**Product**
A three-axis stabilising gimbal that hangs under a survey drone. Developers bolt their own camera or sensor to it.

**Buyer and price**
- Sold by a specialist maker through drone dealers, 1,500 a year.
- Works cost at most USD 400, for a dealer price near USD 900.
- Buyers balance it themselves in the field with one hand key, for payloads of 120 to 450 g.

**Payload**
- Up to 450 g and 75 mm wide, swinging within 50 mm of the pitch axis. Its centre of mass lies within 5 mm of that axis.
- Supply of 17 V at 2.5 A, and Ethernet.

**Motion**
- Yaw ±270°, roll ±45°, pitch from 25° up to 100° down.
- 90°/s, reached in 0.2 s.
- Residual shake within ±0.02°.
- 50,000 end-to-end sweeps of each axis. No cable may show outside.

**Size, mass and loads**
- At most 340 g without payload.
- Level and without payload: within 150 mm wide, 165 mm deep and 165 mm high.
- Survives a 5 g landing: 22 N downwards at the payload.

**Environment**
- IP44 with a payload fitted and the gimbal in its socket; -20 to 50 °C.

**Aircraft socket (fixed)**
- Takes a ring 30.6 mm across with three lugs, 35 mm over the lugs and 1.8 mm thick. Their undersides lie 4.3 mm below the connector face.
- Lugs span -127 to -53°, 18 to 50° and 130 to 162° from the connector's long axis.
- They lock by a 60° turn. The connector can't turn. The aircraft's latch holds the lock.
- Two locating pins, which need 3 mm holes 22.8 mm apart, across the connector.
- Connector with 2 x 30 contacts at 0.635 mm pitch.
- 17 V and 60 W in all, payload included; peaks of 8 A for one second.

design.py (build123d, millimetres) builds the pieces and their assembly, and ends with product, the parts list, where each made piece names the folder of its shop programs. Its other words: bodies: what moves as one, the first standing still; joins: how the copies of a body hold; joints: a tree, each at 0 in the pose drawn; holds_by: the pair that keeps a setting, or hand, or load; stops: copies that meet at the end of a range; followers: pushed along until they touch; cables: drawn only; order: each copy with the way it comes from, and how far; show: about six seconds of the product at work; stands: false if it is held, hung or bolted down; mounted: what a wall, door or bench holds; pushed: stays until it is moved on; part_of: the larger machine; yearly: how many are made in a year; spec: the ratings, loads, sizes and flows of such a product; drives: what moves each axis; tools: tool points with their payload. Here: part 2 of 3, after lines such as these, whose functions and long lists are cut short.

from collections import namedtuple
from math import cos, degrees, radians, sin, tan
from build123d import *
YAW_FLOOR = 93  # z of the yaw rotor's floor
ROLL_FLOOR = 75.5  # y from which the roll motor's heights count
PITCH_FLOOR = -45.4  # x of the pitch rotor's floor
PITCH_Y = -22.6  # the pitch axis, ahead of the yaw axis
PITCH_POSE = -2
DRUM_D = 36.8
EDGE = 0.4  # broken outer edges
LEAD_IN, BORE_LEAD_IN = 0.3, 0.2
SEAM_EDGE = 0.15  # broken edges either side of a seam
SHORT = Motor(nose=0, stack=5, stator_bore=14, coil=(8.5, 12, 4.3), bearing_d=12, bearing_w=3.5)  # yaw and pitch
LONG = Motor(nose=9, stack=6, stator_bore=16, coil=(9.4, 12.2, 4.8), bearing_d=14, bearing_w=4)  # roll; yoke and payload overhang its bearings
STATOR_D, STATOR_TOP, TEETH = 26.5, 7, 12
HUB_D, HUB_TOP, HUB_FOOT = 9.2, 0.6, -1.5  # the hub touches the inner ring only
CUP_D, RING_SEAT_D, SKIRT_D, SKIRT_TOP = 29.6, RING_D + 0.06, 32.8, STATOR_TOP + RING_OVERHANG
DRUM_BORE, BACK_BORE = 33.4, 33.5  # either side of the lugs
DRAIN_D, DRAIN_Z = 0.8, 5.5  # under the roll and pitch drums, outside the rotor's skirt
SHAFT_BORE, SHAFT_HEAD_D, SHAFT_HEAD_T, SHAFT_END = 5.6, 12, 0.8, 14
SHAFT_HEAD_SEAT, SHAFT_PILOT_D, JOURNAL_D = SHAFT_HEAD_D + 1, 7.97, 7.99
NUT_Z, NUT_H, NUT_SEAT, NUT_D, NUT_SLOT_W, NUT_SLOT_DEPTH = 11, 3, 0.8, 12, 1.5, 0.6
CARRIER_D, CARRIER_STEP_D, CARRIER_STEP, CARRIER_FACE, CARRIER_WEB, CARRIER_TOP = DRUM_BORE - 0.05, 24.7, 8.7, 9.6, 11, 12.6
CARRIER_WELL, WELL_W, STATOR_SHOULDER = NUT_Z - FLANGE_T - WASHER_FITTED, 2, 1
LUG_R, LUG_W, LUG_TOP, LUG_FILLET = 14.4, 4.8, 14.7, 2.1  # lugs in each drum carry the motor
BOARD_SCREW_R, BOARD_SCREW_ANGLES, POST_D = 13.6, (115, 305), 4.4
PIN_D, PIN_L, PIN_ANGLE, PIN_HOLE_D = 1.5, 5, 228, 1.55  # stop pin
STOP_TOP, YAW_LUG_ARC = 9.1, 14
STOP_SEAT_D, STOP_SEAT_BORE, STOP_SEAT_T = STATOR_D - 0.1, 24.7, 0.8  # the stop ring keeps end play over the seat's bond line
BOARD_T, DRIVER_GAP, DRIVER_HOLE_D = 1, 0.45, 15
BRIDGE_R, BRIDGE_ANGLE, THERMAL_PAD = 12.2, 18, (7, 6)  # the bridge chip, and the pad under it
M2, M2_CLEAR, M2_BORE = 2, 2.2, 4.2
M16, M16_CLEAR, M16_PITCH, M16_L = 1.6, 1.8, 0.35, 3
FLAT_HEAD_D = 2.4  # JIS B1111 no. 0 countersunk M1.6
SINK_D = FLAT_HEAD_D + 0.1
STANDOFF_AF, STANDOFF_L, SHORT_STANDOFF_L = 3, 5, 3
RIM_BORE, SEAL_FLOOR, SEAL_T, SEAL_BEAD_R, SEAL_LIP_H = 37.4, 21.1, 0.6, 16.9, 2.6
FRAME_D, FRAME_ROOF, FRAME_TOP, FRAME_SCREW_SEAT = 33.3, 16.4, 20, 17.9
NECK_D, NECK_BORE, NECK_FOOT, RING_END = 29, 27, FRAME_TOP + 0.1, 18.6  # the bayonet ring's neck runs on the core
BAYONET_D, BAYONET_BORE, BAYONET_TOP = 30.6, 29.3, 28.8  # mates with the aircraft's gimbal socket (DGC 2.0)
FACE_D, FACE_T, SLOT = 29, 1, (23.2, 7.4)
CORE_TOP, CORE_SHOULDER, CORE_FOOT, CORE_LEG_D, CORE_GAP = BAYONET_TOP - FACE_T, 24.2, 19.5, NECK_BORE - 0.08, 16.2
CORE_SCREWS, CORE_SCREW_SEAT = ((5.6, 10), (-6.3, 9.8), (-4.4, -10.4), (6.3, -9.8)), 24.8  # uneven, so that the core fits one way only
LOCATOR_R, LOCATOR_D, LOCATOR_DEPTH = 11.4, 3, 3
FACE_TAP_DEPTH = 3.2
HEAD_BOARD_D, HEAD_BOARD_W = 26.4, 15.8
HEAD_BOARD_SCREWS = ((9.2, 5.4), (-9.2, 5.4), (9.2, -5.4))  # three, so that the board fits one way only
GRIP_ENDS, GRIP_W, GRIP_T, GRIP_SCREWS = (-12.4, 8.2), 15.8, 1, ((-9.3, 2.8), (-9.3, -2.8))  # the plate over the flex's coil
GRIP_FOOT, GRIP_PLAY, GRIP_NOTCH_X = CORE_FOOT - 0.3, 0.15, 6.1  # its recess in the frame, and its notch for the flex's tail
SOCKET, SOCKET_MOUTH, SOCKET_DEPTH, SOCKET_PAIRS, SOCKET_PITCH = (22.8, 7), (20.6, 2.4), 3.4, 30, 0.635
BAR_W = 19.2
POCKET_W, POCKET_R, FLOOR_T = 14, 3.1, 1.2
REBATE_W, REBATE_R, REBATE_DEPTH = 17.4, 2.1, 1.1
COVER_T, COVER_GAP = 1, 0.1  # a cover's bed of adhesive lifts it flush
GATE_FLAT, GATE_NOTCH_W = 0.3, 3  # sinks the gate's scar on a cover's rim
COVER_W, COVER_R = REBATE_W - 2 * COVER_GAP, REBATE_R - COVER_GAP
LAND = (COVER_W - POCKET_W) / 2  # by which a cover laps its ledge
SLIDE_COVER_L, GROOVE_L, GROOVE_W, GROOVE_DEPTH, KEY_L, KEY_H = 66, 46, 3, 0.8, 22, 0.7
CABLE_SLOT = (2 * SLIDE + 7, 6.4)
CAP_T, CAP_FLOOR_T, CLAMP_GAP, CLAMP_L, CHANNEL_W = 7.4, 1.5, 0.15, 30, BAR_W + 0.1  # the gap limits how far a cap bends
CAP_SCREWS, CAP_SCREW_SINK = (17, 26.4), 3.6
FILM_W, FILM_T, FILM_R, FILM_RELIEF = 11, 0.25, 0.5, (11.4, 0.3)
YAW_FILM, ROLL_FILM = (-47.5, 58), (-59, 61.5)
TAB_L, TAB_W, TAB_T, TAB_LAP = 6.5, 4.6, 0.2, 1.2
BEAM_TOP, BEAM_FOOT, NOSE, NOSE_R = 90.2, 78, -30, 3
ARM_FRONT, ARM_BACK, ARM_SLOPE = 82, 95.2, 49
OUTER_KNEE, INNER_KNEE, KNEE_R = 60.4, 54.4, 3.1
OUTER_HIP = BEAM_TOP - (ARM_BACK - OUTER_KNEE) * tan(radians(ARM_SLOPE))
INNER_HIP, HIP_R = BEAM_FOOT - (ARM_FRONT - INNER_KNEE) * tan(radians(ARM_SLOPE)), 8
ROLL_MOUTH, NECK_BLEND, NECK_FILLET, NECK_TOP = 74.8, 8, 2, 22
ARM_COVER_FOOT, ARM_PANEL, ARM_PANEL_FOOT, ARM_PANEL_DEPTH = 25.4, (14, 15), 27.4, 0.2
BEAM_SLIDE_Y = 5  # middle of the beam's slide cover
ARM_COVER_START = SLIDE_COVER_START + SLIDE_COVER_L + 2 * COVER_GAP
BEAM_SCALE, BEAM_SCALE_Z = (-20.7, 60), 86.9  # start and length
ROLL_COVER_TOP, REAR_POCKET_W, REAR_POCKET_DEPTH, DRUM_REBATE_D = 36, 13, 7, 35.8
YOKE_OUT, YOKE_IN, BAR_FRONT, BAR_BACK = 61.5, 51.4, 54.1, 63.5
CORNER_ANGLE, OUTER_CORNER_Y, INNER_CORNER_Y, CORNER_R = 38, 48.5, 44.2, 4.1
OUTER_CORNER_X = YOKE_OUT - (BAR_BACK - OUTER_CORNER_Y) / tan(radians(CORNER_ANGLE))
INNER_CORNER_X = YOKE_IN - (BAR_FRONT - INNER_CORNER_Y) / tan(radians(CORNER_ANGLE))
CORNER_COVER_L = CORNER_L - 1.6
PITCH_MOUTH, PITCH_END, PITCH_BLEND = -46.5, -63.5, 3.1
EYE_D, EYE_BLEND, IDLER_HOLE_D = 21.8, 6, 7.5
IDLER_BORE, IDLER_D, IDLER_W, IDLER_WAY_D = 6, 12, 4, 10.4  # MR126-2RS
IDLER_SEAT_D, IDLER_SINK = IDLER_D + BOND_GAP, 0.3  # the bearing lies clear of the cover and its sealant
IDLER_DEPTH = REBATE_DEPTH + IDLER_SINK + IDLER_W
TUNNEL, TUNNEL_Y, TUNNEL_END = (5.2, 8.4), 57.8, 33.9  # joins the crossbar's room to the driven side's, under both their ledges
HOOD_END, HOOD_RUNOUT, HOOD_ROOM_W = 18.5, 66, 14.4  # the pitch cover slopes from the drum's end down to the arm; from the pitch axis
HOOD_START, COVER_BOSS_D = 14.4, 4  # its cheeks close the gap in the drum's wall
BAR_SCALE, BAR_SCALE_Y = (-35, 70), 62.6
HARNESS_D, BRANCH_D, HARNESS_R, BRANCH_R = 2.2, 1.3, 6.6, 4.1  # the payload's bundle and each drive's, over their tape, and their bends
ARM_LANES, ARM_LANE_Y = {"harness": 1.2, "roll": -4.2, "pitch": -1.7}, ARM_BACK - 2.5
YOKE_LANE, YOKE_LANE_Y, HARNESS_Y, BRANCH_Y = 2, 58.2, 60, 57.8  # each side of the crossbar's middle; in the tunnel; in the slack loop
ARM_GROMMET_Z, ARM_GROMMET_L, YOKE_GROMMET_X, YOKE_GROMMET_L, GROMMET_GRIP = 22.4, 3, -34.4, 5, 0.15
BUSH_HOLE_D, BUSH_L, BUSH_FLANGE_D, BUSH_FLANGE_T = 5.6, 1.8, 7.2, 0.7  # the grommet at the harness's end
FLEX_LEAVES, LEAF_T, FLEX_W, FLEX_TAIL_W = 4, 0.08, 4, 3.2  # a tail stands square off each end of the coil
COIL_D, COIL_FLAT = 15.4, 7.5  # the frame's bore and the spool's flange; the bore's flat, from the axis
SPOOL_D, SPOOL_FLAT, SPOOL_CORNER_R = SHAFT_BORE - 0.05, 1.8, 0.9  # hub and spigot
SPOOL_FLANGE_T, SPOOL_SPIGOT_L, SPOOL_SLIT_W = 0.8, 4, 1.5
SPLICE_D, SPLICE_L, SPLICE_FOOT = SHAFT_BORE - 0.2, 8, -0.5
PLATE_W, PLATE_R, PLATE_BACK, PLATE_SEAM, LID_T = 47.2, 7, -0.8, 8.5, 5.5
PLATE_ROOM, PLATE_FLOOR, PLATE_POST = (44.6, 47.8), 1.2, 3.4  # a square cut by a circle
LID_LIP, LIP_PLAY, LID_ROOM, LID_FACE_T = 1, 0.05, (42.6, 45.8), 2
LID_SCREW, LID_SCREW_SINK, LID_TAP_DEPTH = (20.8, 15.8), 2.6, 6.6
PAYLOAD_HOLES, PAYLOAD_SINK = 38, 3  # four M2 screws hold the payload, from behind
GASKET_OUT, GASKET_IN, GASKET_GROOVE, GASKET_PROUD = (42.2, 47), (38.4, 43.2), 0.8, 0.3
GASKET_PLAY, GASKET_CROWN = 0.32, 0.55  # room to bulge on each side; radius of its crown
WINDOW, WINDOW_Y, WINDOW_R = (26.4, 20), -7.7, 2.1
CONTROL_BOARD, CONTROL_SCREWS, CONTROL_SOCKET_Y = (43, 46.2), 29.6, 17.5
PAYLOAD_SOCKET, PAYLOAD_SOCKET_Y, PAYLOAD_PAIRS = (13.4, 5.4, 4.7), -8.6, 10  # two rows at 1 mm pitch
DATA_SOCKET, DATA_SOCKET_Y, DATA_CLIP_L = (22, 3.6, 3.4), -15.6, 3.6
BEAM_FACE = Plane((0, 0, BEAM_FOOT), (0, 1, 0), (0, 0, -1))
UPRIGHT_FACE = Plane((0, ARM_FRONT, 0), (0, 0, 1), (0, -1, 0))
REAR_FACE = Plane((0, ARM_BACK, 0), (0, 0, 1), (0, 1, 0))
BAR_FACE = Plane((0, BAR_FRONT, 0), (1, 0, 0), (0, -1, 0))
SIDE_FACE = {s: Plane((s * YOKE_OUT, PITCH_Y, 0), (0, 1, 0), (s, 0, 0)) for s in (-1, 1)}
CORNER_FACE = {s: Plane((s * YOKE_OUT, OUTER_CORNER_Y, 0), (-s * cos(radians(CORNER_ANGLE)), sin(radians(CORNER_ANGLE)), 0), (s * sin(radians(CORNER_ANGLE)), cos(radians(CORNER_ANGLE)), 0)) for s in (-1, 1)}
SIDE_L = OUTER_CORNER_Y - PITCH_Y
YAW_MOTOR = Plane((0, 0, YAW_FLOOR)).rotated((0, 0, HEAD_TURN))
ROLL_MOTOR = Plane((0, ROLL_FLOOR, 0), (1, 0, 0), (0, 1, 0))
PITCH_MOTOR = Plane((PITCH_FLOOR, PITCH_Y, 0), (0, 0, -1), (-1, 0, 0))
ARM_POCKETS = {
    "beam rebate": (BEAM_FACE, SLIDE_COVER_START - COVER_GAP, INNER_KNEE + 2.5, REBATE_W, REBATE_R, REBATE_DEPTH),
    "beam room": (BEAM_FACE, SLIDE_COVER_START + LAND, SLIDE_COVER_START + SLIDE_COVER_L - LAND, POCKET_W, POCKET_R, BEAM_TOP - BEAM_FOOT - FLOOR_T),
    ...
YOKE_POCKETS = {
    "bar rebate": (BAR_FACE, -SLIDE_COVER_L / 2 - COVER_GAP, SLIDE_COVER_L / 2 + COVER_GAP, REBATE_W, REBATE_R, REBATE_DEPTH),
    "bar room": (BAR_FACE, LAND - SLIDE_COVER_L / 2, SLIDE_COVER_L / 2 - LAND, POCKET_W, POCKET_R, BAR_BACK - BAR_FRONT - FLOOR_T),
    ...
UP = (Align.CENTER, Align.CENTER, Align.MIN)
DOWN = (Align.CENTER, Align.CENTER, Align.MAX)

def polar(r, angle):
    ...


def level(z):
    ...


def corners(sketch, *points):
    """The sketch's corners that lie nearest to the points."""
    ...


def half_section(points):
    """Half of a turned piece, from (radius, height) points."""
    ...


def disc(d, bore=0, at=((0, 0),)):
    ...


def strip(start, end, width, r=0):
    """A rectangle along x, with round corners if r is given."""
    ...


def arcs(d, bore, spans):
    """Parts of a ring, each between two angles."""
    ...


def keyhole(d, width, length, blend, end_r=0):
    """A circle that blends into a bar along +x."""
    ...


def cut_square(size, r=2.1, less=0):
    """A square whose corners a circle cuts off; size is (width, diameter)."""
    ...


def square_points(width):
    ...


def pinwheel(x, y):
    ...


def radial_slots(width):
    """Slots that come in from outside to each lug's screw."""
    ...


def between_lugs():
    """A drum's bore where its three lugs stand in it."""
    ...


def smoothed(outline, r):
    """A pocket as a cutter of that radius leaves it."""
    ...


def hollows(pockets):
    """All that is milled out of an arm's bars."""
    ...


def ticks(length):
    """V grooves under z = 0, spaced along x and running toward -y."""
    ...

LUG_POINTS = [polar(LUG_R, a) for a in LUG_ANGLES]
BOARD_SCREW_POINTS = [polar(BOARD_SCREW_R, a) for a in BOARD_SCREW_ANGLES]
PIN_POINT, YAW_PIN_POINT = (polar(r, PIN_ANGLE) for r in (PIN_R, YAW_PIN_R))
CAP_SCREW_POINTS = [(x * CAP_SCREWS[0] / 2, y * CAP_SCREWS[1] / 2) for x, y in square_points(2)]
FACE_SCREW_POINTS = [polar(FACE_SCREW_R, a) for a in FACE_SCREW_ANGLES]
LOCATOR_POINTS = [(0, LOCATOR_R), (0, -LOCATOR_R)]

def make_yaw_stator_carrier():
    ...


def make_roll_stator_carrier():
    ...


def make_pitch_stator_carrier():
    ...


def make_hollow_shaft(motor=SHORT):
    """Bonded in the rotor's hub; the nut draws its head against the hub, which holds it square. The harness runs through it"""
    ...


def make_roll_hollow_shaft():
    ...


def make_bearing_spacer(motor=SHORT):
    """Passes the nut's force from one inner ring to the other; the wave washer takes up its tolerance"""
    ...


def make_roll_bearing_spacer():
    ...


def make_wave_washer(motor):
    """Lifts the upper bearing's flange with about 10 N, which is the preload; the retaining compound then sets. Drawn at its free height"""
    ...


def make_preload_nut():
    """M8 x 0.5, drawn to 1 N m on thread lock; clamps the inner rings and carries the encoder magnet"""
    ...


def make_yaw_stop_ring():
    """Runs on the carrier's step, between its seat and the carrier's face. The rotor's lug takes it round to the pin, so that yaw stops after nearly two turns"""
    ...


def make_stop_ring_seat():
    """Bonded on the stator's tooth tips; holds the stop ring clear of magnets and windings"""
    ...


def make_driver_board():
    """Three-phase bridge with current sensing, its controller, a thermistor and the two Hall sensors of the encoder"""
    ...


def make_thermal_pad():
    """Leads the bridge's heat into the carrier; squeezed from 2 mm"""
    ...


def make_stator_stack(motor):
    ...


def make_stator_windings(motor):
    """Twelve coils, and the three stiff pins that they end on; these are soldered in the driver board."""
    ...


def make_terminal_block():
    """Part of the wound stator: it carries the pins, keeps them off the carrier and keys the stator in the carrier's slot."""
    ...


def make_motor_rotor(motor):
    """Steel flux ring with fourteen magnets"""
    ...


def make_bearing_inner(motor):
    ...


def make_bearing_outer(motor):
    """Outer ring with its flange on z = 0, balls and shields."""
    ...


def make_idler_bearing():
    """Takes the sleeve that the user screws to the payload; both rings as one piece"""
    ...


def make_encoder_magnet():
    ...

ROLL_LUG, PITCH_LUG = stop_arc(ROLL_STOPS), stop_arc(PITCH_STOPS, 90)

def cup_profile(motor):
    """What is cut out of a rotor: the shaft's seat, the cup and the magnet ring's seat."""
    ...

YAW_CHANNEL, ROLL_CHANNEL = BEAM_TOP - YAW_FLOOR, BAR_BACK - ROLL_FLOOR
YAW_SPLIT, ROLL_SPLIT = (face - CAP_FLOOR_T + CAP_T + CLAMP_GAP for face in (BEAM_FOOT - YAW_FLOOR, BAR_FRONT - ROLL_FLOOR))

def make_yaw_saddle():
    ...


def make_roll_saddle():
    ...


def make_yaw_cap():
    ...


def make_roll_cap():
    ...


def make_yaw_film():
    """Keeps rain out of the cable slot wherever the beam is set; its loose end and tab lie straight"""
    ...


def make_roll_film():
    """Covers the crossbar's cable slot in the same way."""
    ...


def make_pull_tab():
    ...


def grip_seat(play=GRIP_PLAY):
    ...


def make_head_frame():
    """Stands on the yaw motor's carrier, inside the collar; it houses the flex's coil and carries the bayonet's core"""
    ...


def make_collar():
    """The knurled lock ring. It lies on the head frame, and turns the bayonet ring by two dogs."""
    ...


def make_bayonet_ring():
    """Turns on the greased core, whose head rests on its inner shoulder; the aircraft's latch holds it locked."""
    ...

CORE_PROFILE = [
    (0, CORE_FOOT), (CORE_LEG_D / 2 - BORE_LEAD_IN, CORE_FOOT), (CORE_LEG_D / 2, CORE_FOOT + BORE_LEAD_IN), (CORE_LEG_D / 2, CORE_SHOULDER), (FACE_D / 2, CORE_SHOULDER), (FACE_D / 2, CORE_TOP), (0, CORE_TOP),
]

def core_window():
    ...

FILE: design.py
def make_bayonet_core():
    """Carries the socket, the plate and the holes for the aircraft's locating pins; the whole gimbal hangs by its head"""
    with BuildPart() as core:
        revolve(half_section(CORE_PROFILE), Axis.Z)
        extrude(strip(-FACE_D, FACE_D, CORE_GAP), CORE_SHOULDER, mode=Mode.SUBTRACT)
        extrude(radial_slots(M2_BORE), NECK_FOOT, mode=Mode.SUBTRACT)
        for holes, depth in ((core_window(), CORE_TOP), (disc(M16, at=HEAD_BOARD_SCREWS), CORE_TOP), (disc(M2_CLEAR, at=CORE_SCREWS), CORE_TOP), (disc(M2_BORE, at=CORE_SCREWS), CORE_TOP - CORE_SCREW_SEAT),
                             (disc(LOCATOR_D, at=LOCATOR_POINTS), LOCATOR_DEPTH), (disc(M16, at=FACE_SCREW_POINTS), FACE_TAP_DEPTH)):
            extrude(level(CORE_TOP) * holes, -depth, mode=Mode.SUBTRACT)
    return core.part


def face_outline():
    return disc(FACE_D) - strip(-SLOT[0] / 2, SLOT[0] / 2, SLOT[1], 0.3)


def make_bayonet_plate():
    with BuildPart() as plate:
        extrude(face_outline(), FACE_T)
        with Locations(*[(x, y, FACE_T) for x, y in LOCATOR_POINTS]):
            CounterSinkHole(LOCATOR_D / 2, LOCATOR_D / 2 + LEAD_IN, counter_sink_angle=90)
        with Locations(*[(x, y, FACE_T) for x, y in FACE_SCREW_POINTS]):
            CounterSinkHole(M16_CLEAR / 2, SINK_D / 2, counter_sink_angle=90)
    return plate.part


SEAL_BORE, SEAL_D = NECK_D + 0.05, RIM_BORE - 0.2
SEAL_PROFILE = [
    (SEAL_BORE / 2, 0), (SEAL_D / 2, 0), (SEAL_D / 2, SEAL_T), (SEAL_BEAD_R + 0.55, SEAL_T), (SEAL_BEAD_R + 0.2, SEAL_T + 0.6), (SEAL_BEAD_R - 0.2, SEAL_T + 0.6), (SEAL_BEAD_R - 0.55, SEAL_T),
    (BAYONET_D / 2 + 0.2, SEAL_T), (BAYONET_D / 2, SEAL_LIP_H), (SEAL_BORE / 2, SEAL_LIP_H),
]


def make_head_seal():
    """Its bead seals against the aircraft's socket. Its lip seals under the bayonet ring, and presses the ring on the core so that it stays where it is turned."""
    with BuildPart() as seal:
        revolve(half_section(SEAL_PROFILE), Axis.Z)
    return seal.part


def head_board_outline():
    with BuildSketch() as sketch:
        Circle(HEAD_BOARD_D / 2)
        Rectangle(BAYONET_D, HEAD_BOARD_W, mode=Mode.INTERSECT)
        fillet([v for v in sketch.vertices() if v.Y], 2)
    return sketch.sketch


def make_head_board():
    """Supply inlet with surge protection, and a fuse for the payload and for each drive"""
    with BuildPart() as board:
        extrude(head_board_outline() - disc(M16_CLEAR, at=HEAD_BOARD_SCREWS), BOARD_T)
    return board.part


def grip_outline():
    return grip_seat(0) - strip(GRIP_NOTCH_X, COIL_D, FLEX_TAIL_W + 2 * GRIP_PLAY, GRIP_PLAY)


def make_harness_grip():
    """Closes the coil's drum. Its notch holds the flex's upper tail, and takes the coil's pull off the plug"""
    with BuildPart() as grip:
        extrude(grip_outline(), GRIP_T)
        with Locations(*[(x, y, GRIP_T) for x, y in GRIP_SCREWS]):
            CounterSinkHole(M16_CLEAR / 2, SINK_D / 2, counter_sink_angle=90)
    return grip.part


SPOOL_TOP = SPOOL_FLANGE_T + FLEX_W
SPOOL_PROFILE = [
    (0, -SPOOL_SPIGOT_L), (SPOOL_D / 2 - LEAD_IN, -SPOOL_SPIGOT_L), (SPOOL_D / 2, LEAD_IN - SPOOL_SPIGOT_L), (SPOOL_D / 2, 0), (COIL_D / 2, 0),
    (COIL_D / 2, SPOOL_FLANGE_T), (SPOOL_D / 2, SPOOL_FLANGE_T), (SPOOL_D / 2, SPOOL_TOP), (0, SPOOL_TOP),
]


def spool_section():
    """Hub and spigot have one flat, with round corners for the flex to leave it by."""
    return smoothed(disc(SPOOL_D) & strip(-SPOOL_FLAT, SPOOL_D, 2 * SPOOL_D), SPOOL_CORNER_R)


def spool_slit():
    """Runs along the flat and out to the flange's rim, so that the flex's lower tail slips in from the side."""
    return notch(-SPOOL_FLAT - SPOOL_SLIT_W / 2, FLEX_W / 2, SPOOL_SLIT_W, -90)


def make_flex_spool():
    """Bonded in the yaw shaft, with its flange on the shaft's end. The flex's inner end is stuck on its flat, along which the lower tail runs down into the shaft"""
    with BuildPart() as spool:
        revolve(half_section(SPOOL_PROFILE), Axis.Z)
        flat = strip(-SPOOL_D, 0, 2 * SPOOL_D) - spool_section()
        extrude(flat, -SPOOL_SPIGOT_L, mode=Mode.SUBTRACT)
        extrude(level(SPOOL_FLANGE_T) * flat, FLEX_W, mode=Mode.SUBTRACT)
        extrude(spool_slit(), SPOOL_FLANGE_T, mode=Mode.SUBTRACT)
    return spool.part


def make_harness_splice():
    """Part of the harness: the three round cables are soldered on the flex's lower tail and potted. Bedded in the yaw shaft, it takes their pull and turns them with the rotor"""
    with BuildPart() as splice:
        Cylinder(SPLICE_D / 2, SPLICE_L, align=UP)
        chamfer(splice.edges().filter_by(GeomType.CIRCLE), LEAD_IN)
    return splice.part


SOCKET_H = BAYONET_TOP - CORE_SHOULDER - 0.2


def aircraft_pins():
    with BuildSketch() as sketch:
        with GridLocations(SOCKET_PITCH, SOCKET_MOUTH[1] - 0.3, SOCKET_PAIRS, 2):
            Rectangle(0.35, 0.3)
    return sketch.sketch


def make_aircraft_socket():
    with BuildPart() as socket:
        Box(*SOCKET, SOCKET_H, align=UP)
        with Locations((0, 0, SOCKET_H)):
            Box(*SOCKET_MOUTH, SOCKET_DEPTH, align=DOWN, mode=Mode.SUBTRACT)
        chamfer(socket.faces().sort_by(Axis.Z)[-1].inner_wires()[0].edges(), 0.5)
        Box(SOCKET_PITCH * SOCKET_PAIRS, SOCKET_MOUTH[1], SOCKET_H - SOCKET_DEPTH, align=UP, mode=Mode.SUBTRACT)
    return socket.part


def make_aircraft_contacts():
    """Two rows of contacts in their carrier."""
    with BuildPart() as contacts:
        Box(SOCKET_PITCH * SOCKET_PAIRS, SOCKET_MOUTH[1], SOCKET_H - SOCKET_DEPTH, align=UP)
        extrude(aircraft_pins(), SOCKET_H - 0.5)
    return contacts.part


# ---------------------------------------------------------------- yaw arm


def arm_profile():
    """The arm from the side: x is the gimbal's y, y its z."""
    knees = (OUTER_KNEE, BEAM_TOP), (INNER_KNEE, BEAM_FOOT), (ARM_FRONT, INNER_HIP)
    with BuildSketch() as sketch:
        Polygon((NOSE, BEAM_FOOT), knees[1], knees[2], (ARM_FRONT, NECK_TOP), (ARM_BACK, NECK_TOP), (ARM_BACK, OUTER_HIP), knees[0], (NOSE, BEAM_TOP), align=None)
        fillet(corners(sketch, *knees), KNEE_R)
        fillet(corners(sketch, (ARM_BACK, OUTER_HIP)), HIP_R)
    return sketch.sketch


def neck_outline():
    return keyhole(DRUM_D, BAR_W, NECK_TOP, NECK_BLEND)


def roll_cover_outline(gap=0):
    return keyhole(DRUM_REBATE_D - 2 * gap, REBATE_W - 2 * gap, ROLL_COVER_TOP - gap, NECK_BLEND + gap, REBATE_R - gap)


def rear_room():
    """Leads the harness from the upright into the roll drum, between two lugs."""
    return strip(LUG_R - 4, ROLL_COVER_TOP - COVER_GAP - LAND, REAR_POCKET_W, POCKET_R)


def cable_slot(middle):
    return strip(middle - CABLE_SLOT[0] / 2, middle + CABLE_SLOT[0] / 2, CABLE_SLOT[1], POCKET_R)


def drum_room(mouth, end, down):
    """What is cut out of a drum, in its motor's frame; down is the way that its drain points."""
    with BuildPart() as room:
        revolve(half_section([(0, mouth), (DRUM_BORE / 2 + LEAD_IN, mouth), (DRUM_BORE / 2, mouth + LEAD_IN), (DRUM_BORE / 2, LUG_TOP), (BACK_BORE / 2, LUG_TOP),
                              (BACK_BORE / 2, end - REBATE_DEPTH), (DRUM_REBATE_D / 2, end - REBATE_DEPTH), (DRUM_REBATE_D / 2, end), (0, end)]), Axis.Z)
        extrude(level(CARRIER_TOP) * (disc(DRUM_D) - between_lugs() - disc(M2_CLEAR, at=LUG_POINTS)), LUG_TOP - CARRIER_TOP, mode=Mode.SUBTRACT)
        extrude(Plane((0, 0, DRAIN_Z), z_dir=down) * disc(DRAIN_D), DRUM_D / 2 + 1)
    return room.part


def make_yaw_arm():
    with BuildPart() as neck_fillet:
        with BuildSketch(Plane.XZ) as section:
            Polygon((DRUM_D / 2 - 1, -3), (DRUM_D / 2, -3), (DRUM_D / 2, 0), (NECK_TOP + 3, 0), (NECK_TOP + 3, 1), (DRUM_D / 2 - 1, 1), align=None)
            fillet(corners(section, (DRUM_D / 2, 0)), NECK_FILLET)
        revolve(axis=Axis.Z)
        extrude(level(-3) * neck_outline(), 4, mode=Mode.INTERSECT)
    with BuildPart() as arm:
        extrude(Plane.YZ * arm_profile(), BAR_W / 2, both=True)
        sides = arm.faces().filter_by(Axis.X)
        chamfer([e for side in sides for e in side.edges() if e.center().Z > NECK_TOP + 1 and e.center().Y > NOSE + 1], EDGE)
        extrude(BEAM_FACE * (strip(NOSE - 1, NOSE + NOSE_R, BAR_W + 2) - strip(NOSE, 0, BAR_W, NOSE_R)), BEAM_FOOT - BEAM_TOP, mode=Mode.SUBTRACT)
        extrude(REAR_FACE * neck_outline(), ARM_FRONT - ARM_BACK)
        extrude(REAR_FACE * disc(DRUM_D), ROLL_MOUTH - ARM_BACK)
        add(REAR_FACE.offset(ARM_FRONT - ARM_BACK) * neck_fillet.part)
        add(hollows(ARM_POCKETS), mode=Mode.SUBTRACT)
        extrude(BEAM_FACE * cable_slot(BEAM_SLIDE_Y), BEAM_FOOT - BEAM_TOP, mode=Mode.SUBTRACT)
        add(ROLL_MOTOR * drum_room(ROLL_MOUTH - ROLL_FLOOR, ARM_BACK - ROLL_FLOOR, (0, 1, 0)), mode=Mode.SUBTRACT)
        extrude(REAR_FACE * rear_room(), -REAR_POCKET_DEPTH, mode=Mode.SUBTRACT)
        extrude(REAR_FACE * roll_cover_outline(), -REBATE_DEPTH, mode=Mode.SUBTRACT)
        add(Plane((BAR_W / 2, BEAM_SCALE[0], BEAM_SCALE_Z), (0, 1, 0), (1, 0, 0)) * ticks(BEAM_SCALE[1]), mode=Mode.SUBTRACT)
    return arm.part


def under_arm_face(depth):
    """All that lies in front of the arm's inner faces, or so deep behind them; seen from the side."""
    knee = (INNER_KNEE + depth * tan(radians(ARM_SLOPE / 2)), BEAM_FOOT + depth)
    hip = (ARM_FRONT + depth, INNER_HIP + depth * tan(radians(45 - ARM_SLOPE / 2)))
    with BuildSketch() as sketch:
        Polygon((-100, knee[1]), (-100, -100), (hip[0], -100), hip, knee, align=None)
        fillet(corners(sketch, knee, hip), KNEE_R + depth)
    return sketch.sketch


def beyond(end, way):
    """What is cut off a cover's strip to end it with round corners; way is the side on which it goes."""
    return strip(*sorted((end - way * REBATE_R, end + way * 200)), BAR_W) - strip(*sorted((end, end - way * 10)), COVER_W, COVER_R)


def arm_panel():
    return strip(ARM_PANEL_FOOT, ARM_PANEL_FOOT + ARM_PANEL[1], ARM_PANEL[0], 1.6)


def make_arm_cover():
    """Sheet that lines the three inner faces of the yaw arm. Bonded with structural epoxy, it closes the arm into a box that is stiff in torsion."""
    with BuildPart() as cover:
        extrude(Plane.YZ * (under_arm_face(REBATE_DEPTH) - under_arm_face(COVER_GAP)), COVER_W / 2, both=True)
        for face, end in ((BEAM_FACE, ARM_COVER_START), (UPRIGHT_FACE, ARM_COVER_FOOT)):
            extrude(face * beyond(end, -1), -2 * COVER_T, mode=Mode.SUBTRACT)
        extrude(UPRIGHT_FACE * arm_panel(), -COVER_GAP - ARM_PANEL_DEPTH, mode=Mode.SUBTRACT)
    return cover.part


ROLL_COVER = REAR_FACE.offset(-REBATE_DEPTH)
ROLL_COVER_SCREWS = [tuple(ROLL_COVER.to_local_coords(ROLL_MOTOR.from_local_coords(p)))[:2] for p in BOARD_SCREW_POINTS]


def make_roll_cover():
    """Closes the back of the roll drum; screwed to the motor's standoffs"""
    with BuildPart() as cover:
        extrude(roll_cover_outline(COVER_GAP), COVER_T)
        with Locations(*[(x, y, COVER_T) for x, y in ROLL_COVER_SCREWS]):
            CounterSinkHole(M16_CLEAR / 2, SINK_D / 2, counter_sink_angle=90)
    return cover.part


def slide_groove():
    return level(COVER_T) * strip(-GROOVE_L / 2, GROOVE_L / 2, GROOVE_W, 0.9)


def make_slide_cover():
    """Closes a bar where the clamp slides, and is captive under its cap. The groove's ends stop the slide, and the rebate's ends take that load. Its outer face lies on z = COVER_T."""
    with BuildPart() as cover:
        extrude(strip(-SLIDE_COVER_L / 2, SLIDE_COVER_L / 2, COVER_W, COVER_R), COVER_T)
        extrude(strip(-GROOVE_L / 2 - COVER_T, GROOVE_L / 2 + COVER_T, GROOVE_W + 2 * COVER_T, 1.9), -GROOVE_DEPTH)
        extrude(slide_groove(), -GROOVE_DEPTH, mode=Mode.SUBTRACT)
        extrude(strip(SLIDE_COVER_L / 2 - GATE_FLAT, SLIDE_COVER_L, GATE_NOTCH_W), COVER_T, mode=Mode.SUBTRACT)
    return cover.part

# ---------------------------------------------------------------- yoke


def yoke_outside(depth=0, front=-100):
    """The plan within the yoke's outer faces, or so deep behind them."""
    knee = (YOKE_OUT - depth, OUTER_CORNER_Y - depth * tan(radians(45 - CORNER_ANGLE / 2)))
    back = (OUTER_CORNER_X - depth * tan(radians(CORNER_ANGLE / 2)), BAR_BACK - depth)
    bends = [knee, back, (-back[0], back[1]), (-knee[0], knee[1])]
    with BuildSketch() as sketch:
        Polygon((knee[0], front), *bends, (-knee[0], front), align=None)
        fillet(corners(sketch, *bends), CORNER_R - depth)
    return sketch.sketch


def yoke_inside():
    bends = [(YOKE_IN, INNER_CORNER_Y), (INNER_CORNER_X, BAR_FRONT), (-INNER_CORNER_X, BAR_FRONT), (-YOKE_IN, INNER_CORNER_Y)]
    with BuildSketch() as sketch:
        Polygon((YOKE_IN, -110), *bends, (-YOKE_IN, -110), align=None)
        fillet(corners(sketch, *bends), CORNER_R)
    return sketch.sketch


PITCH_NECK = DRUM_D / 2 + 1  # where the drum's blend has run out


def eye_outline(length, less=0):
    return keyhole(EYE_D - 2 * less, BAR_W - 2 * less, length, EYE_BLEND + less)


def pitch_neck_outline():
    return keyhole(DRUM_D, BAR_W, PITCH_NECK, PITCH_BLEND)


def tunnel_outline():
    middle = TUNNEL_Y - PITCH_Y
    return strip(middle - TUNNEL[0] / 2, middle + TUNNEL[0] / 2, TUNNEL[1], TUNNEL_R)


TUNNEL_R, TUNNEL_DEPTH = TUNNEL[0] / 2 - 0.05, YOKE_OUT - TUNNEL_END
SIDE_REBATE_END = SIDE_L + 4
LIP = (BAR_W - REBATE_W) / 2
NOTCH_DEPTH = PITCH_FLOOR + YOKE_OUT - CARRIER_TOP  # the harness's way into the pitch drum


def make_yoke():
    with BuildPart() as eye:
        extrude(SIDE_FACE[1] * eye_outline(EYE_D), YOKE_IN - YOKE_OUT)
        chamfer([e for side in eye.faces().filter_by(Axis.X) for e in side.edges() if e.center().Y < PITCH_Y + EYE_D - 1], EDGE)
    with BuildPart() as yoke:
        with BuildSketch():
            add(yoke_outside(front=PITCH_Y + PITCH_NECK) - yoke_inside())
            with Locations((YOKE_OUT, PITCH_Y)):
                Rectangle(YOKE_OUT, 2 * EYE_D, mode=Mode.SUBTRACT)
        extrude(amount=BAR_W / 2, both=True)
        chamfer([e for side in yoke.faces().filter_by(Axis.Z) for e in side.edges() if e.center().Y > PITCH_Y + EYE_D + 1], EDGE)
        add(eye.part)
        extrude(SIDE_FACE[-1] * pitch_neck_outline(), YOKE_IN - YOKE_OUT)
        extrude(SIDE_FACE[-1].offset(-PITCH_END - YOKE_OUT) * disc(DRUM_D), PITCH_END - PITCH_MOUTH)
        add(hollows(YOKE_POCKETS), mode=Mode.SUBTRACT)
        extrude(SIDE_FACE[-1] * tunnel_outline(), -TUNNEL_DEPTH, mode=Mode.SUBTRACT)
        extrude(BAR_FACE * cable_slot(0), BAR_FRONT - BAR_BACK, mode=Mode.SUBTRACT)
        # pitch drum, and the notch that leads the harness into it
        add(PITCH_MOTOR * drum_room(PITCH_FLOOR - PITCH_MOUTH, PITCH_FLOOR - PITCH_END, (1, 0, 0)), mode=Mode.SUBTRACT)
        extrude(SIDE_FACE[-1].offset(3) * strip(LUG_R - 4, SIDE_REBATE_END, REBATE_W), -3 - REBATE_DEPTH, mode=Mode.SUBTRACT)
        extrude(SIDE_FACE[-1] * strip(LUG_R - 4, PITCH_NECK + 6, HOOD_ROOM_W - 2), -NOTCH_DEPTH, mode=Mode.SUBTRACT)
        # idler eye
        extrude(SIDE_FACE[1] * eye_outline(SIDE_REBATE_END, LIP), -REBATE_DEPTH, mode=Mode.SUBTRACT)
        extrude(SIDE_FACE[1] * disc(IDLER_SEAT_D), -IDLER_DEPTH, mode=Mode.SUBTRACT)
        extrude(SIDE_FACE[1] * disc(IDLER_WAY_D), YOKE_IN - YOKE_OUT, mode=Mode.SUBTRACT)
        add(Plane((BAR_SCALE[0], BAR_SCALE_Y, BAR_W / 2)) * ticks(BAR_SCALE[1]), mode=Mode.SUBTRACT)
    return yoke.part


def cover_skin():
    """The plan of the two covers that wrap round the yoke's corners."""
    return yoke_outside(COVER_GAP) - yoke_outside(REBATE_DEPTH)


def idler_cover_outline(length):
    less = LIP + COVER_GAP
    return keyhole(EYE_D - 2 * less, COVER_W, length, EYE_BLEND + less, COVER_R) - disc(IDLER_HOLE_D)


def make_idler_cover():
    """Sheet, bent round the yoke's corner."""
    with BuildPart() as cover:
        extrude(SIDE_FACE[1] * idler_cover_outline(2 * SIDE_L), -30)
        extrude(cover_skin(), BAR_W, both=True, mode=Mode.INTERSECT)
        extrude(CORNER_FACE[1] * beyond(CORNER_COVER_L, 1), -30, mode=Mode.SUBTRACT)
    return cover.part


PITCH_COVER_L = SIDE_L + CORNER_COVER_L * sin(radians(CORNER_ANGLE)) - REBATE_DEPTH * cos(radians(CORNER_ANGLE))  # seen along x
GATE_SPOT = COVER_GAP + GATE_FLAT - DRUM_REBATE_D / 2
HOOD_FACE = SIDE_FACE[-1].offset(-PITCH_END - YOKE_OUT - COVER_GAP)


def hood(start, width, depth=0):
    """The wedge between the side arm's rebate and the pitch cover's outer face, or so deep under it."""
    high, low, floor = HOOD_FACE.origin.X + depth, COVER_GAP - YOKE_OUT + depth, REBATE_DEPTH - YOKE_OUT + depth
    with BuildPart() as wedge:
        with BuildSketch():
            Polygon(*[(x, PITCH_Y + y) for x, y in ((high, start), (floor, start), (floor, HOOD_RUNOUT), (low, HOOD_RUNOUT), (high, HOOD_END))], align=None)
        extrude(amount=width / 2, both=True)
    return wedge.part


PITCH_COVER_TOP = PITCH_FLOOR - HOOD_FACE.origin.X  # in the motor's frame


def make_pitch_cover():
    """Closes the pitch drum and the driven side of the yoke, and is screwed to the motor's standoffs; the harness runs under its slope. All its edges lie along x, the way its mould opens."""
    with BuildPart() as cover:
        extrude(SIDE_FACE[-1] * strip(HOOD_END, PITCH_COVER_L, COVER_W, REBATE_R), -30)
        extrude(cover_skin(), BAR_W, both=True, mode=Mode.INTERSECT)
        add(hood(HOOD_START, COVER_W))
        add(hood(0, HOOD_ROOM_W, COVER_T), mode=Mode.SUBTRACT)
        extrude(HOOD_FACE * (disc(DRUM_REBATE_D - 2 * COVER_GAP) + strip(0, HOOD_END, COVER_W)), -COVER_T)
        split(bisect_by=Plane.ZX.offset(PITCH_Y + GATE_SPOT))
        outside = PITCH_MOTOR.offset(PITCH_COVER_TOP)
        extrude(outside * disc(COVER_BOSS_D, at=BOARD_SCREW_POINTS), CARRIER_TOP + BOARD_T + SHORT_STANDOFF_L - PITCH_COVER_TOP)
        with Locations(*[outside.location * Pos(*p) for p in BOARD_SCREW_POINTS]):
            CounterSinkHole(M16_CLEAR / 2, SINK_D / 2, 2 * COVER_T, 90)
    return cover.part


# ---------------------------------------------------------------- grommets


def cable_d(name):
    return HARNESS_D if name == "harness" else BRANCH_D


def notch(x, y, width, angle):
    """Takes a cable at x, y, and is open toward the angle so that no plug need pass through."""
    with BuildSketch() as sketch:
        with Locations(Vector(x, y) + polar(5, angle)):
            SlotCenterToCenter(10, width, rotation=angle)
    return sketch.sketch


def make_arm_grommet():
    """Grips the harness between the beam's slack loop and the roll drum; it is bedded in silicone, and the roll cover closes its notches"""
    with BuildPart() as grommet:
        with BuildSketch():
            with Locations((0, ARM_BACK - ARM_LANE_Y - (REAR_POCKET_DEPTH + REBATE_DEPTH) / 2)):
                RectangleRounded(REAR_POCKET_W + 2 * GROMMET_GRIP, REAR_POCKET_DEPTH - REBATE_DEPTH + GROMMET_GRIP, 0.5)
            add([notch(x, 0, cable_d(name), 90) for name, x in ARM_LANES.items()], mode=Mode.SUBTRACT)
        extrude(amount=ARM_GROMMET_L)
    return grommet.part


def make_yoke_grommet():
    """Lines the tunnel, and grips the harness beyond the crossbar's slack loop"""
    with BuildPart() as grommet:
        with BuildSketch():
            RectangleRounded(*(size + 2 * GROMMET_GRIP for size in TUNNEL), TUNNEL_R + GROMMET_GRIP)
            add(notch(YOKE_LANE_Y - TUNNEL_Y, YOKE_LANE, HARNESS_D, 180) + notch(YOKE_LANE_Y - TUNNEL_Y, -YOKE_LANE, BRANCH_D, 0), mode=Mode.SUBTRACT)
        extrude(amount=YOKE_GROMMET_L)
    return grommet.part


def make_plate_grommet():
    """Grips the harness in the control board, over the pitch shaft. Its hole squeezes it onto the cable, to which it is slit; its flange takes the pull, and stands on z = 0"""
    with BuildPart() as grommet:
        extrude(disc(BUSH_FLANGE_D), BUSH_FLANGE_T)
        extrude(disc(BUSH_HOLE_D + 2 * GROMMET_GRIP), -BUSH_L)
        extrude(disc(HARNESS_D), BUSH_L, both=True, mode=Mode.SUBTRACT)
    return grommet.part


# ---------------------------------------------------------------- payload plate

LID_SCREW_POINTS = pinwheel(-LID_SCREW[0], LID_SCREW[1])  # seen from the payload
BODY_SCREW_POINTS = pinwheel(*LID_SCREW)  # seen from the motor
CONTROL_TAP_DEPTH = 3.2


def plate_outline():
    return strip(-PLATE_W / 2, PLATE_W / 2, PLATE_W, PLATE_R)


def plate_room():
    """The body's room below the board, with a post in each corner."""
    with BuildSketch() as sketch:
        add(cut_square(PLATE_ROOM))
        for x, y in square_points(CONTROL_SCREWS):
            with Locations((x * 1.2, y * 1.2)):
                SlotCenterPoint((0, 0), (-x * 0.2, -y * 0.2), POST_D, mode=Mode.SUBTRACT)
        offset(amount=-1.6)
        offset(amount=1.6)
    return sketch.sketch


def make_payload_body():
    """Rear half of the payload plate, and the pitch rotor's cup; z points into the motor."""
    with BuildPart() as body:
        extrude(level(-PLATE_SEAM) * plate_outline(), PLATE_SEAM - PLATE_BACK)
        chamfer(body.edges().group_by(Axis.Z)[-1], EDGE)
        chamfer(body.edges().group_by(Axis.Z)[0], SEAM_EDGE)
        extrude(disc(SKIRT_D), STOP_TOP)
        revolve(half_section(cup_profile(SHORT)), Axis.Z, mode=Mode.SUBTRACT)
        extrude(level(SKIRT_TOP) * arcs(DRUM_D, CUP_D, [(PITCH_LUG[1], PITCH_LUG[0] + 360)]), STOP_TOP - SKIRT_TOP, mode=Mode.SUBTRACT)
        extrude(level(-PLATE_POST) * cut_square(PLATE_ROOM), -PLATE_SEAM, mode=Mode.SUBTRACT)
        extrude(level(-PLATE_FLOOR) * (plate_room() - disc(SHAFT_HEAD_SEAT)), -PLATE_SEAM, mode=Mode.SUBTRACT)
        extrude(level(-PLATE_POST) * disc(M16, at=square_points(CONTROL_SCREWS)), CONTROL_TAP_DEPTH, mode=Mode.SUBTRACT)
        extrude(level(-PLATE_SEAM) * disc(M2, at=BODY_SCREW_POINTS), LID_TAP_DEPTH, mode=Mode.SUBTRACT)
        extrude(level(-PLATE_BACK) * disc(M2_CLEAR, at=square_points(PAYLOAD_HOLES)), PLATE_BACK - PLATE_SEAM, mode=Mode.SUBTRACT)
        extrude(level(-PLATE_BACK) * disc(M2_BORE, at=square_points(PAYLOAD_HOLES)), -PAYLOAD_SINK, mode=Mode.SUBTRACT)
    return body.part


def window_outline():
    with BuildSketch() as sketch:
        with Locations((0, WINDOW_Y)):
            RectangleRounded(*WINDOW, WINDOW_R)
    return sketch.sketch


def gasket_outline(less=0):
    return cut_square(GASKET_OUT, 4, less) - cut_square(GASKET_IN, 2.1, -less)


def make_payload_lid():
    """Front half of the payload plate; its lip is bedded in liquid gasket. The seam lies on z = 0 and z points to the payload."""
    with BuildPart() as lid:
        extrude(plate_outline(), LID_T)
        chamfer(lid.edges().group_by(Axis.Z)[-1], EDGE)
        chamfer(lid.edges().group_by(Axis.Z)[0], SEAM_EDGE)
        extrude(cut_square(PLATE_ROOM, less=LIP_PLAY), -LID_LIP)
        chamfer(lid.edges().group_by(Axis.Z)[0], LEAD_IN)
        extrude(level(LID_T - LID_FACE_T) * cut_square(LID_ROOM), -LID_T, mode=Mode.SUBTRACT)
        face = level(LID_T)
        for cut, depth in ((window_outline(), LID_FACE_T), (gasket_outline(), GASKET_GROOVE), (disc(M2_BORE, at=LID_SCREW_POINTS), LID_SCREW_SINK),
                           (disc(M2_CLEAR, at=LID_SCREW_POINTS + square_points(PAYLOAD_HOLES)), LID_T)):
            extrude(face * cut, -depth, mode=Mode.SUBTRACT)
    return lid.part


def make_payload_gasket():
    with BuildPart() as gasket:
        extrude(gasket_outline(GASKET_PLAY), GASKET_GROOVE + GASKET_PROUD)
        fillet(gasket.edges().group_by(Axis.Z)[-1], GASKET_CROWN)
    return gasket.part


def control_outline():
    return cut_square(CONTROL_BOARD) - disc(BUSH_HOLE_D)


def make_control_board():
    """Gimbal controller, inertial sensor and the payload's switched and metered supply."""
    with BuildPart() as board:
        extrude(control_outline() - disc(M16_CLEAR, at=square_points(CONTROL_SCREWS)), BOARD_T)
    return board.part


def make_payload_socket():
    long, wide, high = PAYLOAD_SOCKET
    with BuildPart() as socket:
        Box(long, wide, high, align=UP)
        with Locations((0, 0, high)):
            Box(long - 1.6, wide - 1.4, high - 1, align=DOWN, mode=Mode.SUBTRACT)
        Box(long - 1.6, 0.8, high - 0.3, align=UP)
    return socket.part


def make_payload_contacts():
    with BuildPart() as contacts:
        with Locations((0, 0, 1)):
            with GridLocations(1, 2.4, PAYLOAD_PAIRS, 2):
                Box(0.5, 0.6, PAYLOAD_SOCKET[2] - 1.4, align=UP)
    return contacts.part


def make_data_socket():
    with BuildPart() as socket:
        Box(DATA_SOCKET[0] - 2 * DATA_CLIP_L, *DATA_SOCKET[1:], align=UP)
        with Locations((0, 0, DATA_SOCKET[2])):
            Box(DATA_SOCKET[0] - 2 * DATA_CLIP_L - 2, 0.6, 2, align=DOWN, mode=Mode.SUBTRACT)
    return socket.part


def make_data_socket_clips():
    with BuildPart() as clips:
        with GridLocations(DATA_SOCKET[0] - DATA_CLIP_L, 0, 2, 1):
            Box(DATA_CLIP_L, *DATA_SOCKET[1:], align=UP)
    return clips.part


# ---------------------------------------------------------------- screws and pins


def make_cap_screw(length):
    """ISO 4762 M2"""
    with BuildPart() as screw:
        revolve(half_section([(0, -length), (0.76, -length), (1, 0.24 - length), (1, 0), (1.9, 0), (1.9, 1.8), (1.75, 2), (0, 2)]), Axis.Z)
        with BuildSketch(level(2)):
            RegularPolygon(0.75, 6, major_radius=False)
        extrude(amount=-1.1, mode=Mode.SUBTRACT)
    return screw.part


def cross_recess(span):
    return strip(-span / 2, span / 2, 0.35) + strip(-0.175, 0.175, span)


def make_board_screw():
    """ISO 7045 M1.6 x 3"""
    with BuildPart() as screw:
        revolve(half_section([(0, -3), (0.6, -3), (0.8, -2.8), (0.8, 0), (1.6, 0), (1.6, 0.6), (1, 1.3), (0, 1.3)]), Axis.Z)
        extrude(level(1.3) * cross_recess(1.6), -0.75, mode=Mode.SUBTRACT)
    return screw.part


def make_flat_screw():
    """JIS B1111 no. 0 countersunk M1.6 x 3; its top lies on z = 0."""
    head = (FLAT_HEAD_D - M16) / 2
    with BuildPart() as screw:
        revolve(half_section([(0, -M16_L), (0.6, -M16_L), (0.8, 0.2 - M16_L), (0.8, -head), (FLAT_HEAD_D / 2, 0), (0, 0)]), Axis.Z)
        extrude(cross_recess(1.4), -0.5, mode=Mode.SUBTRACT)
    return screw.part


def standoff_depth(length):
    return min(length - 0.7, M16_L)


def make_standoff(length):
    """Hexagon standoff, M1.6 male and female; its shoulder lies on z = 0."""
    with BuildPart() as standoff:
        with BuildSketch():
            RegularPolygon(STANDOFF_AF / 2, 6, major_radius=False, rotation=30)
        extrude(amount=length)
        extrude(disc(M16), -M16_L)
        extrude(level(length) * disc(M16), -standoff_depth(length), mode=Mode.SUBTRACT)
    return standoff.part


def make_stop_pin():
    """ISO 8734"""
    with BuildPart() as pin:
        Cylinder(PIN_D / 2, PIN_L, align=UP)
        chamfer(pin.edges().filter_by(GeomType.CIRCLE), 0.15)
    return pin.part


# ---------------------------------------------------------------- places

HANG = (PLATE_W / 2 - PLATE_R) * (cos(radians(PITCH_POSE)) - sin(radians(PITCH_POSE))) + PLATE_R  # the plate's lowest corner touches z = 0
GIMBAL = Pos(0, 0, HANG)
YAW, ROLL, PITCH = MOTORS = [GIMBAL * motor.location for motor in (YAW_MOTOR, ROLL_MOTOR, PITCH_MOTOR)]
YAW_ROTOR = GIMBAL * Pos(0, 0, YAW_FLOOR) * Rot(0, 0, 90)
PITCH_ROTOR = PITCH * Rot(0, 0, 90 + PITCH_POSE)
PLATE = PITCH_ROTOR * Rot(0, 180, 0)  # z toward the payload, y up
LID = PLATE * Pos(0, 0, PLATE_SEAM)
CONTROL = PLATE * Pos(0, 0, PLATE_POST + BOARD_T)  # the control board's upper face
CAPS = [rotor * Pos(0, 0, split - CLAMP_GAP - CAP_T) for rotor, split in ((YAW_ROTOR, YAW_SPLIT), (ROLL, ROLL_SPLIT))]
YAW_FILM_AT, ROLL_FILM_AT = (rotor * Pos(0, 0, channel + FILM_RELIEF[1] - FILM_T) for rotor, channel in ((YAW_ROTOR, YAW_CHANNEL), (ROLL, ROLL_CHANNEL)))
ARM_GROMMET_AT, YOKE_GROMMET_AT = Pos(0, ARM_LANE_Y, ARM_GROMMET_Z), Plane((YOKE_GROMMET_X, TUNNEL_Y, 0), (0, 1, 0), (-1, 0, 0)).location
FLIP = Rot(180, 0, 0)
DRIVER_TOP, HEAD_BOARD_Z = CARRIER_TOP + BOARD_T, CORE_SHOULDER - BOARD_T
GRIP_TOP = GRIP_FOOT + GRIP_T
SUNK = Pos(0, 0, -(SINK_D - FLAT_HEAD_D) / 2)  # a countersunk head under its face


def bearing_places(motor, *frames):
    return [frame * place for frame in frames for place in (Pos(0, 0, HUB_TOP - motor.nose), Pos(0, 0, NUT_Z) * FLIP)]


if __name__ == "__main__":
    stack, windings, rotor, block, shaft, spacer = make_stator_stack(SHORT), make_stator_windings(SHORT), make_motor_rotor(SHORT), make_terminal_block(), make_hollow_shaft(), make_bearing_spacer()
    inner, outer, washer, roll_inner, roll_outer = make_bearing_inner(SHORT), make_bearing_outer(SHORT), make_wave_washer(SHORT), make_bearing_inner(LONG), make_bearing_outer(LONG)
    nut, magnet, driver, pad, slide_cover, tab = make_preload_nut(), make_encoder_magnet(), make_driver_board(), make_thermal_pad(), make_slide_cover(), make_pull_tab()
    long_screw, short_screw, board_screw, face_screw, cover_screw, pin = make_cap_screw(8), make_cap_screw(5), make_board_screw(), make_flat_screw(), make_flat_screw(), make_stop_pin()
    standoff, short_standoff = make_standoff(STANDOFF_L), make_standoff(SHORT_STANDOFF_L)
    assembly = Compound(children=[
        YAW * make_bayonet_core(),  # Bayonet core-1
        YAW * make_head_frame(),  # Head frame-1
        YAW * make_collar(),  # Collar-1
        YAW * make_bayonet_ring(),  # Bayonet ring-1
        YAW * Pos(0, 0, CORE_TOP) * make_bayonet_plate(),  # Bayonet plate-1
        YAW * Pos(0, 0, SEAL_FLOOR) * make_head_seal(),  # Head seal-1
        YAW * Pos(0, 0, HEAD_BOARD_Z) * make_head_board(),  # Head board-1
        YAW * Pos(0, 0, CORE_SHOULDER) * make_aircraft_socket(),  # Aircraft socket-1
        YAW * Pos(0, 0, CORE_SHOULDER) * make_aircraft_contacts(),  # Aircraft socket contacts-1
        YAW * Pos(0, 0, GRIP_FOOT) * make_harness_grip(),  # Harness grip-1
        YAW * Pos(0, 0, SHAFT_END) * make_flex_spool(),  # Flex spool-1
        YAW * Pos(0, 0, SPLICE_FOOT) * make_harness_splice(),  # Harness splice-1
        YAW_ROTOR * make_yaw_saddle(),  # Yaw saddle-1
        YAW * Pos(0, 0, STATOR_TOP) * make_stop_ring_seat(),  # Stop ring seat-1
        YAW * Pos(0, 0, STATOR_TOP + STOP_SEAT_T) * Rot(0, 0, PIN_ANGLE + 180) * make_yaw_stop_ring(),  # Yaw stop ring-1
        GIMBAL * make_yaw_arm(),  # Yaw arm-1
        GIMBAL * make_arm_cover(),  # Arm cover-1
        GIMBAL * ROLL_COVER.location * make_roll_cover(),  # Roll cover-1
        ROLL * make_roll_saddle(),  # Roll saddle-1
        GIMBAL * make_yoke(),  # Yoke-1
        GIMBAL * make_pitch_cover(),  # Pitch cover-1
        GIMBAL * make_idler_cover(),  # Idler cover-1
        GIMBAL * SIDE_FACE[1].offset(-IDLER_DEPTH).location * make_idler_bearing(),  # Idler bearing-1
        CAPS[0] * make_yaw_cap(),  # Yaw cap-1
        CAPS[1] * make_roll_cap(),  # Roll cap-1
        GIMBAL * ARM_GROMMET_AT * make_arm_grommet(),  # Arm grommet-1
        GIMBAL * YOKE_GROMMET_AT * make_yoke_grommet(),  # Yoke grommet-1
        *[GIMBAL * face.location * Pos(middle, 0, -REBATE_DEPTH) * slide_cover for face, middle in ((BEAM_FACE, BEAM_SLIDE_Y), (BAR_FACE, 0))],  # Slide cover
        YAW_FILM_AT * make_yaw_film(),  # Yaw film-1
        ROLL_FILM_AT * make_roll_film(),  # Roll film-1
        YAW_FILM_AT * Pos(YAW_FILM[0] + TAB_LAP / 3, 0, -TAB_T) * Rot(0, 0, 180) * tab,  # Pull tab-1
        YAW_FILM_AT * Pos(YAW_FILM[1] - TAB_LAP, 0, FILM_T) * tab,  # Pull tab-2
        ROLL_FILM_AT * Pos(ROLL_FILM[0], 0, FILM_T) * tab,  # Pull tab-3
        ROLL_FILM_AT * Pos(ROLL_FILM[1], 0, -TAB_T) * Rot(0, 0, 180) * tab,  # Pull tab-4
        PITCH_ROTOR * make_payload_body(),  # Payload body-1
        LID * make_payload_lid(),  # Payload lid-1
        LID * Pos(0, 0, LID_T - GASKET_GROOVE) * make_payload_gasket(),  # Payload gasket-1
        CONTROL * Pos(0, 0, -BOARD_T) * make_control_board(),  # Control board-1
        CONTROL * Pos(0, PAYLOAD_SOCKET_Y) * make_payload_socket(),  # Payload socket-1
        CONTROL * Pos(0, PAYLOAD_SOCKET_Y) * make_payload_contacts(),  # Payload socket contacts-1
        CONTROL * Pos(0, DATA_SOCKET_Y) * make_data_socket(),  # Data socket-1
        CONTROL * Pos(0, DATA_SOCKET_Y) * make_data_socket_clips(),  # Data socket clips-1
        CONTROL * make_plate_grommet(),  # Plate grommet-1
        YAW * make_yaw_stator_carrier(),  # Yaw stator carrier-1
        ROLL * make_roll_stator_carrier(),  # Roll stator carrier-1
        PITCH * make_pitch_stator_carrier(),  # Pitch stator carrier-1
        *[motor * stack for motor in (YAW, PITCH)],  # Motor stator
        *[motor * windings for motor in (YAW, PITCH)],  # Motor windings
        *[motor * block for motor in (YAW, PITCH)],  # Motor terminal block
        *[motor * rotor for motor in (YAW, PITCH)],  # Motor rotor
        *[motor * shaft for motor in (YAW, PITCH)],  # Hollow shaft
        *[place * inner for place in bearing_places(SHORT, YAW, PITCH)],  # Bearing inner ring
        *[place * outer for place in bearing_places(SHORT, YAW, PITCH)],  # Bearing outer ring
        *[motor * Pos(0, 0, HUB_TOP + SHORT.bearing_w) * spacer for motor in (YAW, PITCH)],  # Bearing spacer
        *[motor * Pos(0, 0, CARRIER_WELL) * washer for motor in (YAW, PITCH)],  # Wave washer
        ROLL * make_stator_stack(LONG),  # Roll motor stator-1
        ROLL * make_stator_windings(LONG),  # Roll motor windings-1
        ROLL * make_terminal_block(),  # Roll motor terminal block-1
        ROLL * make_motor_rotor(LONG),  # Roll motor rotor-1
        ROLL * make_roll_hollow_shaft(),  # Roll hollow shaft-1
        *[place * roll_inner for place in bearing_places(LONG, ROLL)],  # Roll bearing inner ring
        *[place * roll_outer for place in bearing_places(LONG, ROLL)],  # Roll bearing outer ring

        ROLL * Pos(0, 0, HUB_TOP - LONG.nose + LONG.bearing_w) * make_roll_bearing_spacer(),  # Roll bearing spacer-1
        ROLL * Pos(0, 0, CARRIER_WELL) * make_wave_washer(LONG),  # Roll wave washer-1
        *[motor * Pos(0, 0, NUT_Z) * nut for motor in MOTORS],  # Preload nut
        *[motor * Pos(0, 0, NUT_Z + NUT_SEAT) * magnet for motor in MOTORS],  # Encoder magnet
        *[motor * Rot(0, 0, BRIDGE_ANGLE) * Pos(BRIDGE_R, 0, CARRIER_WEB) * pad for motor in MOTORS],  # Thermal pad
        *[motor * Pos(0, 0, CARRIER_TOP) * driver for motor in MOTORS],  # Driver board
        *[motor * Pos(*p, CARRIER_TOP - PIN_L) * pin for motor, p in zip(MOTORS, (YAW_PIN_POINT, PIN_POINT, PIN_POINT))],  # Stop pin
        *[YAW * Pos(*p, DRIVER_TOP) * board_screw for p in BOARD_SCREW_POINTS],  # Board screw with thread lock
        *[YAW * Pos(*p, HEAD_BOARD_Z) * FLIP * board_screw for p in HEAD_BOARD_SCREWS],  # Board screw with thread lock
        *[CONTROL * Pos(*p) * board_screw for p in square_points(CONTROL_SCREWS)],  # Board screw with thread lock
        *[ROLL * Pos(*p, DRIVER_TOP) * standoff for p in BOARD_SCREW_POINTS],  # Standoff with thread lock
        *[PITCH * Pos(*p, DRIVER_TOP) * short_standoff for p in BOARD_SCREW_POINTS],  # Short standoff with thread lock
        *[YAW * Pos(*p, FRAME_SCREW_SEAT) * long_screw for p in LUG_POINTS],  # Head screw with thread lock
        *[YAW * Pos(*p, CORE_SCREW_SEAT) * long_screw for p in CORE_SCREWS],  # Head screw with thread lock
        *[YAW * Pos(*p, BAYONET_TOP) * SUNK * face_screw for p in FACE_SCREW_POINTS],  # Face screw with thread lock
        *[GIMBAL * ROLL_COVER.location * Pos(*p, COVER_T) * SUNK * cover_screw for p in ROLL_COVER_SCREWS],  # Cover screw with thread lock
        *[PITCH * Pos(*p, PITCH_COVER_TOP) * SUNK * cover_screw for p in BOARD_SCREW_POINTS],  # Cover screw with thread lock
        *[YAW * Pos(*p, GRIP_TOP) * SUNK * cover_screw for p in GRIP_SCREWS],  # Cover screw with thread lock
        *[motor * Pos(*p, LUG_TOP) * short_screw for motor in (ROLL, PITCH) for p in LUG_POINTS],  # Motor screw with thread lock
        *[place * Pos(*p, CAP_SCREW_SINK) * FLIP * long_screw for place in CAPS for p in CAP_SCREW_POINTS],  # Clamp screw with thread lock
        *[LID * Pos(*p, LID_T - LID_SCREW_SINK) * long_screw for p in LID_SCREW_POINTS],  # Lid screw with thread lock
    ])


# ---------------------------------------------------------------- the product

X, Y, Z = Vector(1, 0, 0), Vector(0, 1, 0), Vector(0, 0, 1)
JOINTS = ("yaw", "roll", "pitch")
AXES = (Z, Y, -X)
OUTPUTS = ("Yaw saddle-1", "Roll saddle-1", "Payload body-1")
CARRIERS = [f"{joint.capitalize()} stator carrier-1" for joint in JOINTS]


def copies(name, first, last):
    return [f"{name}-{k}" for k in range(first, last + 1)]


DRIVER_SCREWS = (copies("Board screw with thread lock", 1, 2), copies("Standoff with thread lock", 1, 2), copies("Short standoff with thread lock", 1, 2))


def sized(name, k, count=1):
    """A motor's copies of a piece that yaw and pitch share, and that roll has in a size of its own."""
    before = count * (k == 3)
    return copies(f"Roll {name.lower()}" if k == 2 else name, before + 1, before + count)


def stator(k):
    return [*sized("Motor stator", k), *sized("Motor windings", k), *sized("Motor terminal block", k)]


def fixed_half(k):
    return [CARRIERS[k - 1], *stator(k), *sized("Bearing outer ring", k, 2), *sized("Wave washer", k), f"Thermal pad-{k}", f"Driver board-{k}", f"Stop pin-{k}", *DRIVER_SCREWS[k - 1]]


def turning_half(k):
    return [OUTPUTS[k - 1], *sized("Motor rotor", k), *sized("Hollow shaft", k), *sized("Bearing spacer", k), *sized("Bearing inner ring", k, 2), f"Preload nut-{k}", f"Encoder magnet-{k}"]
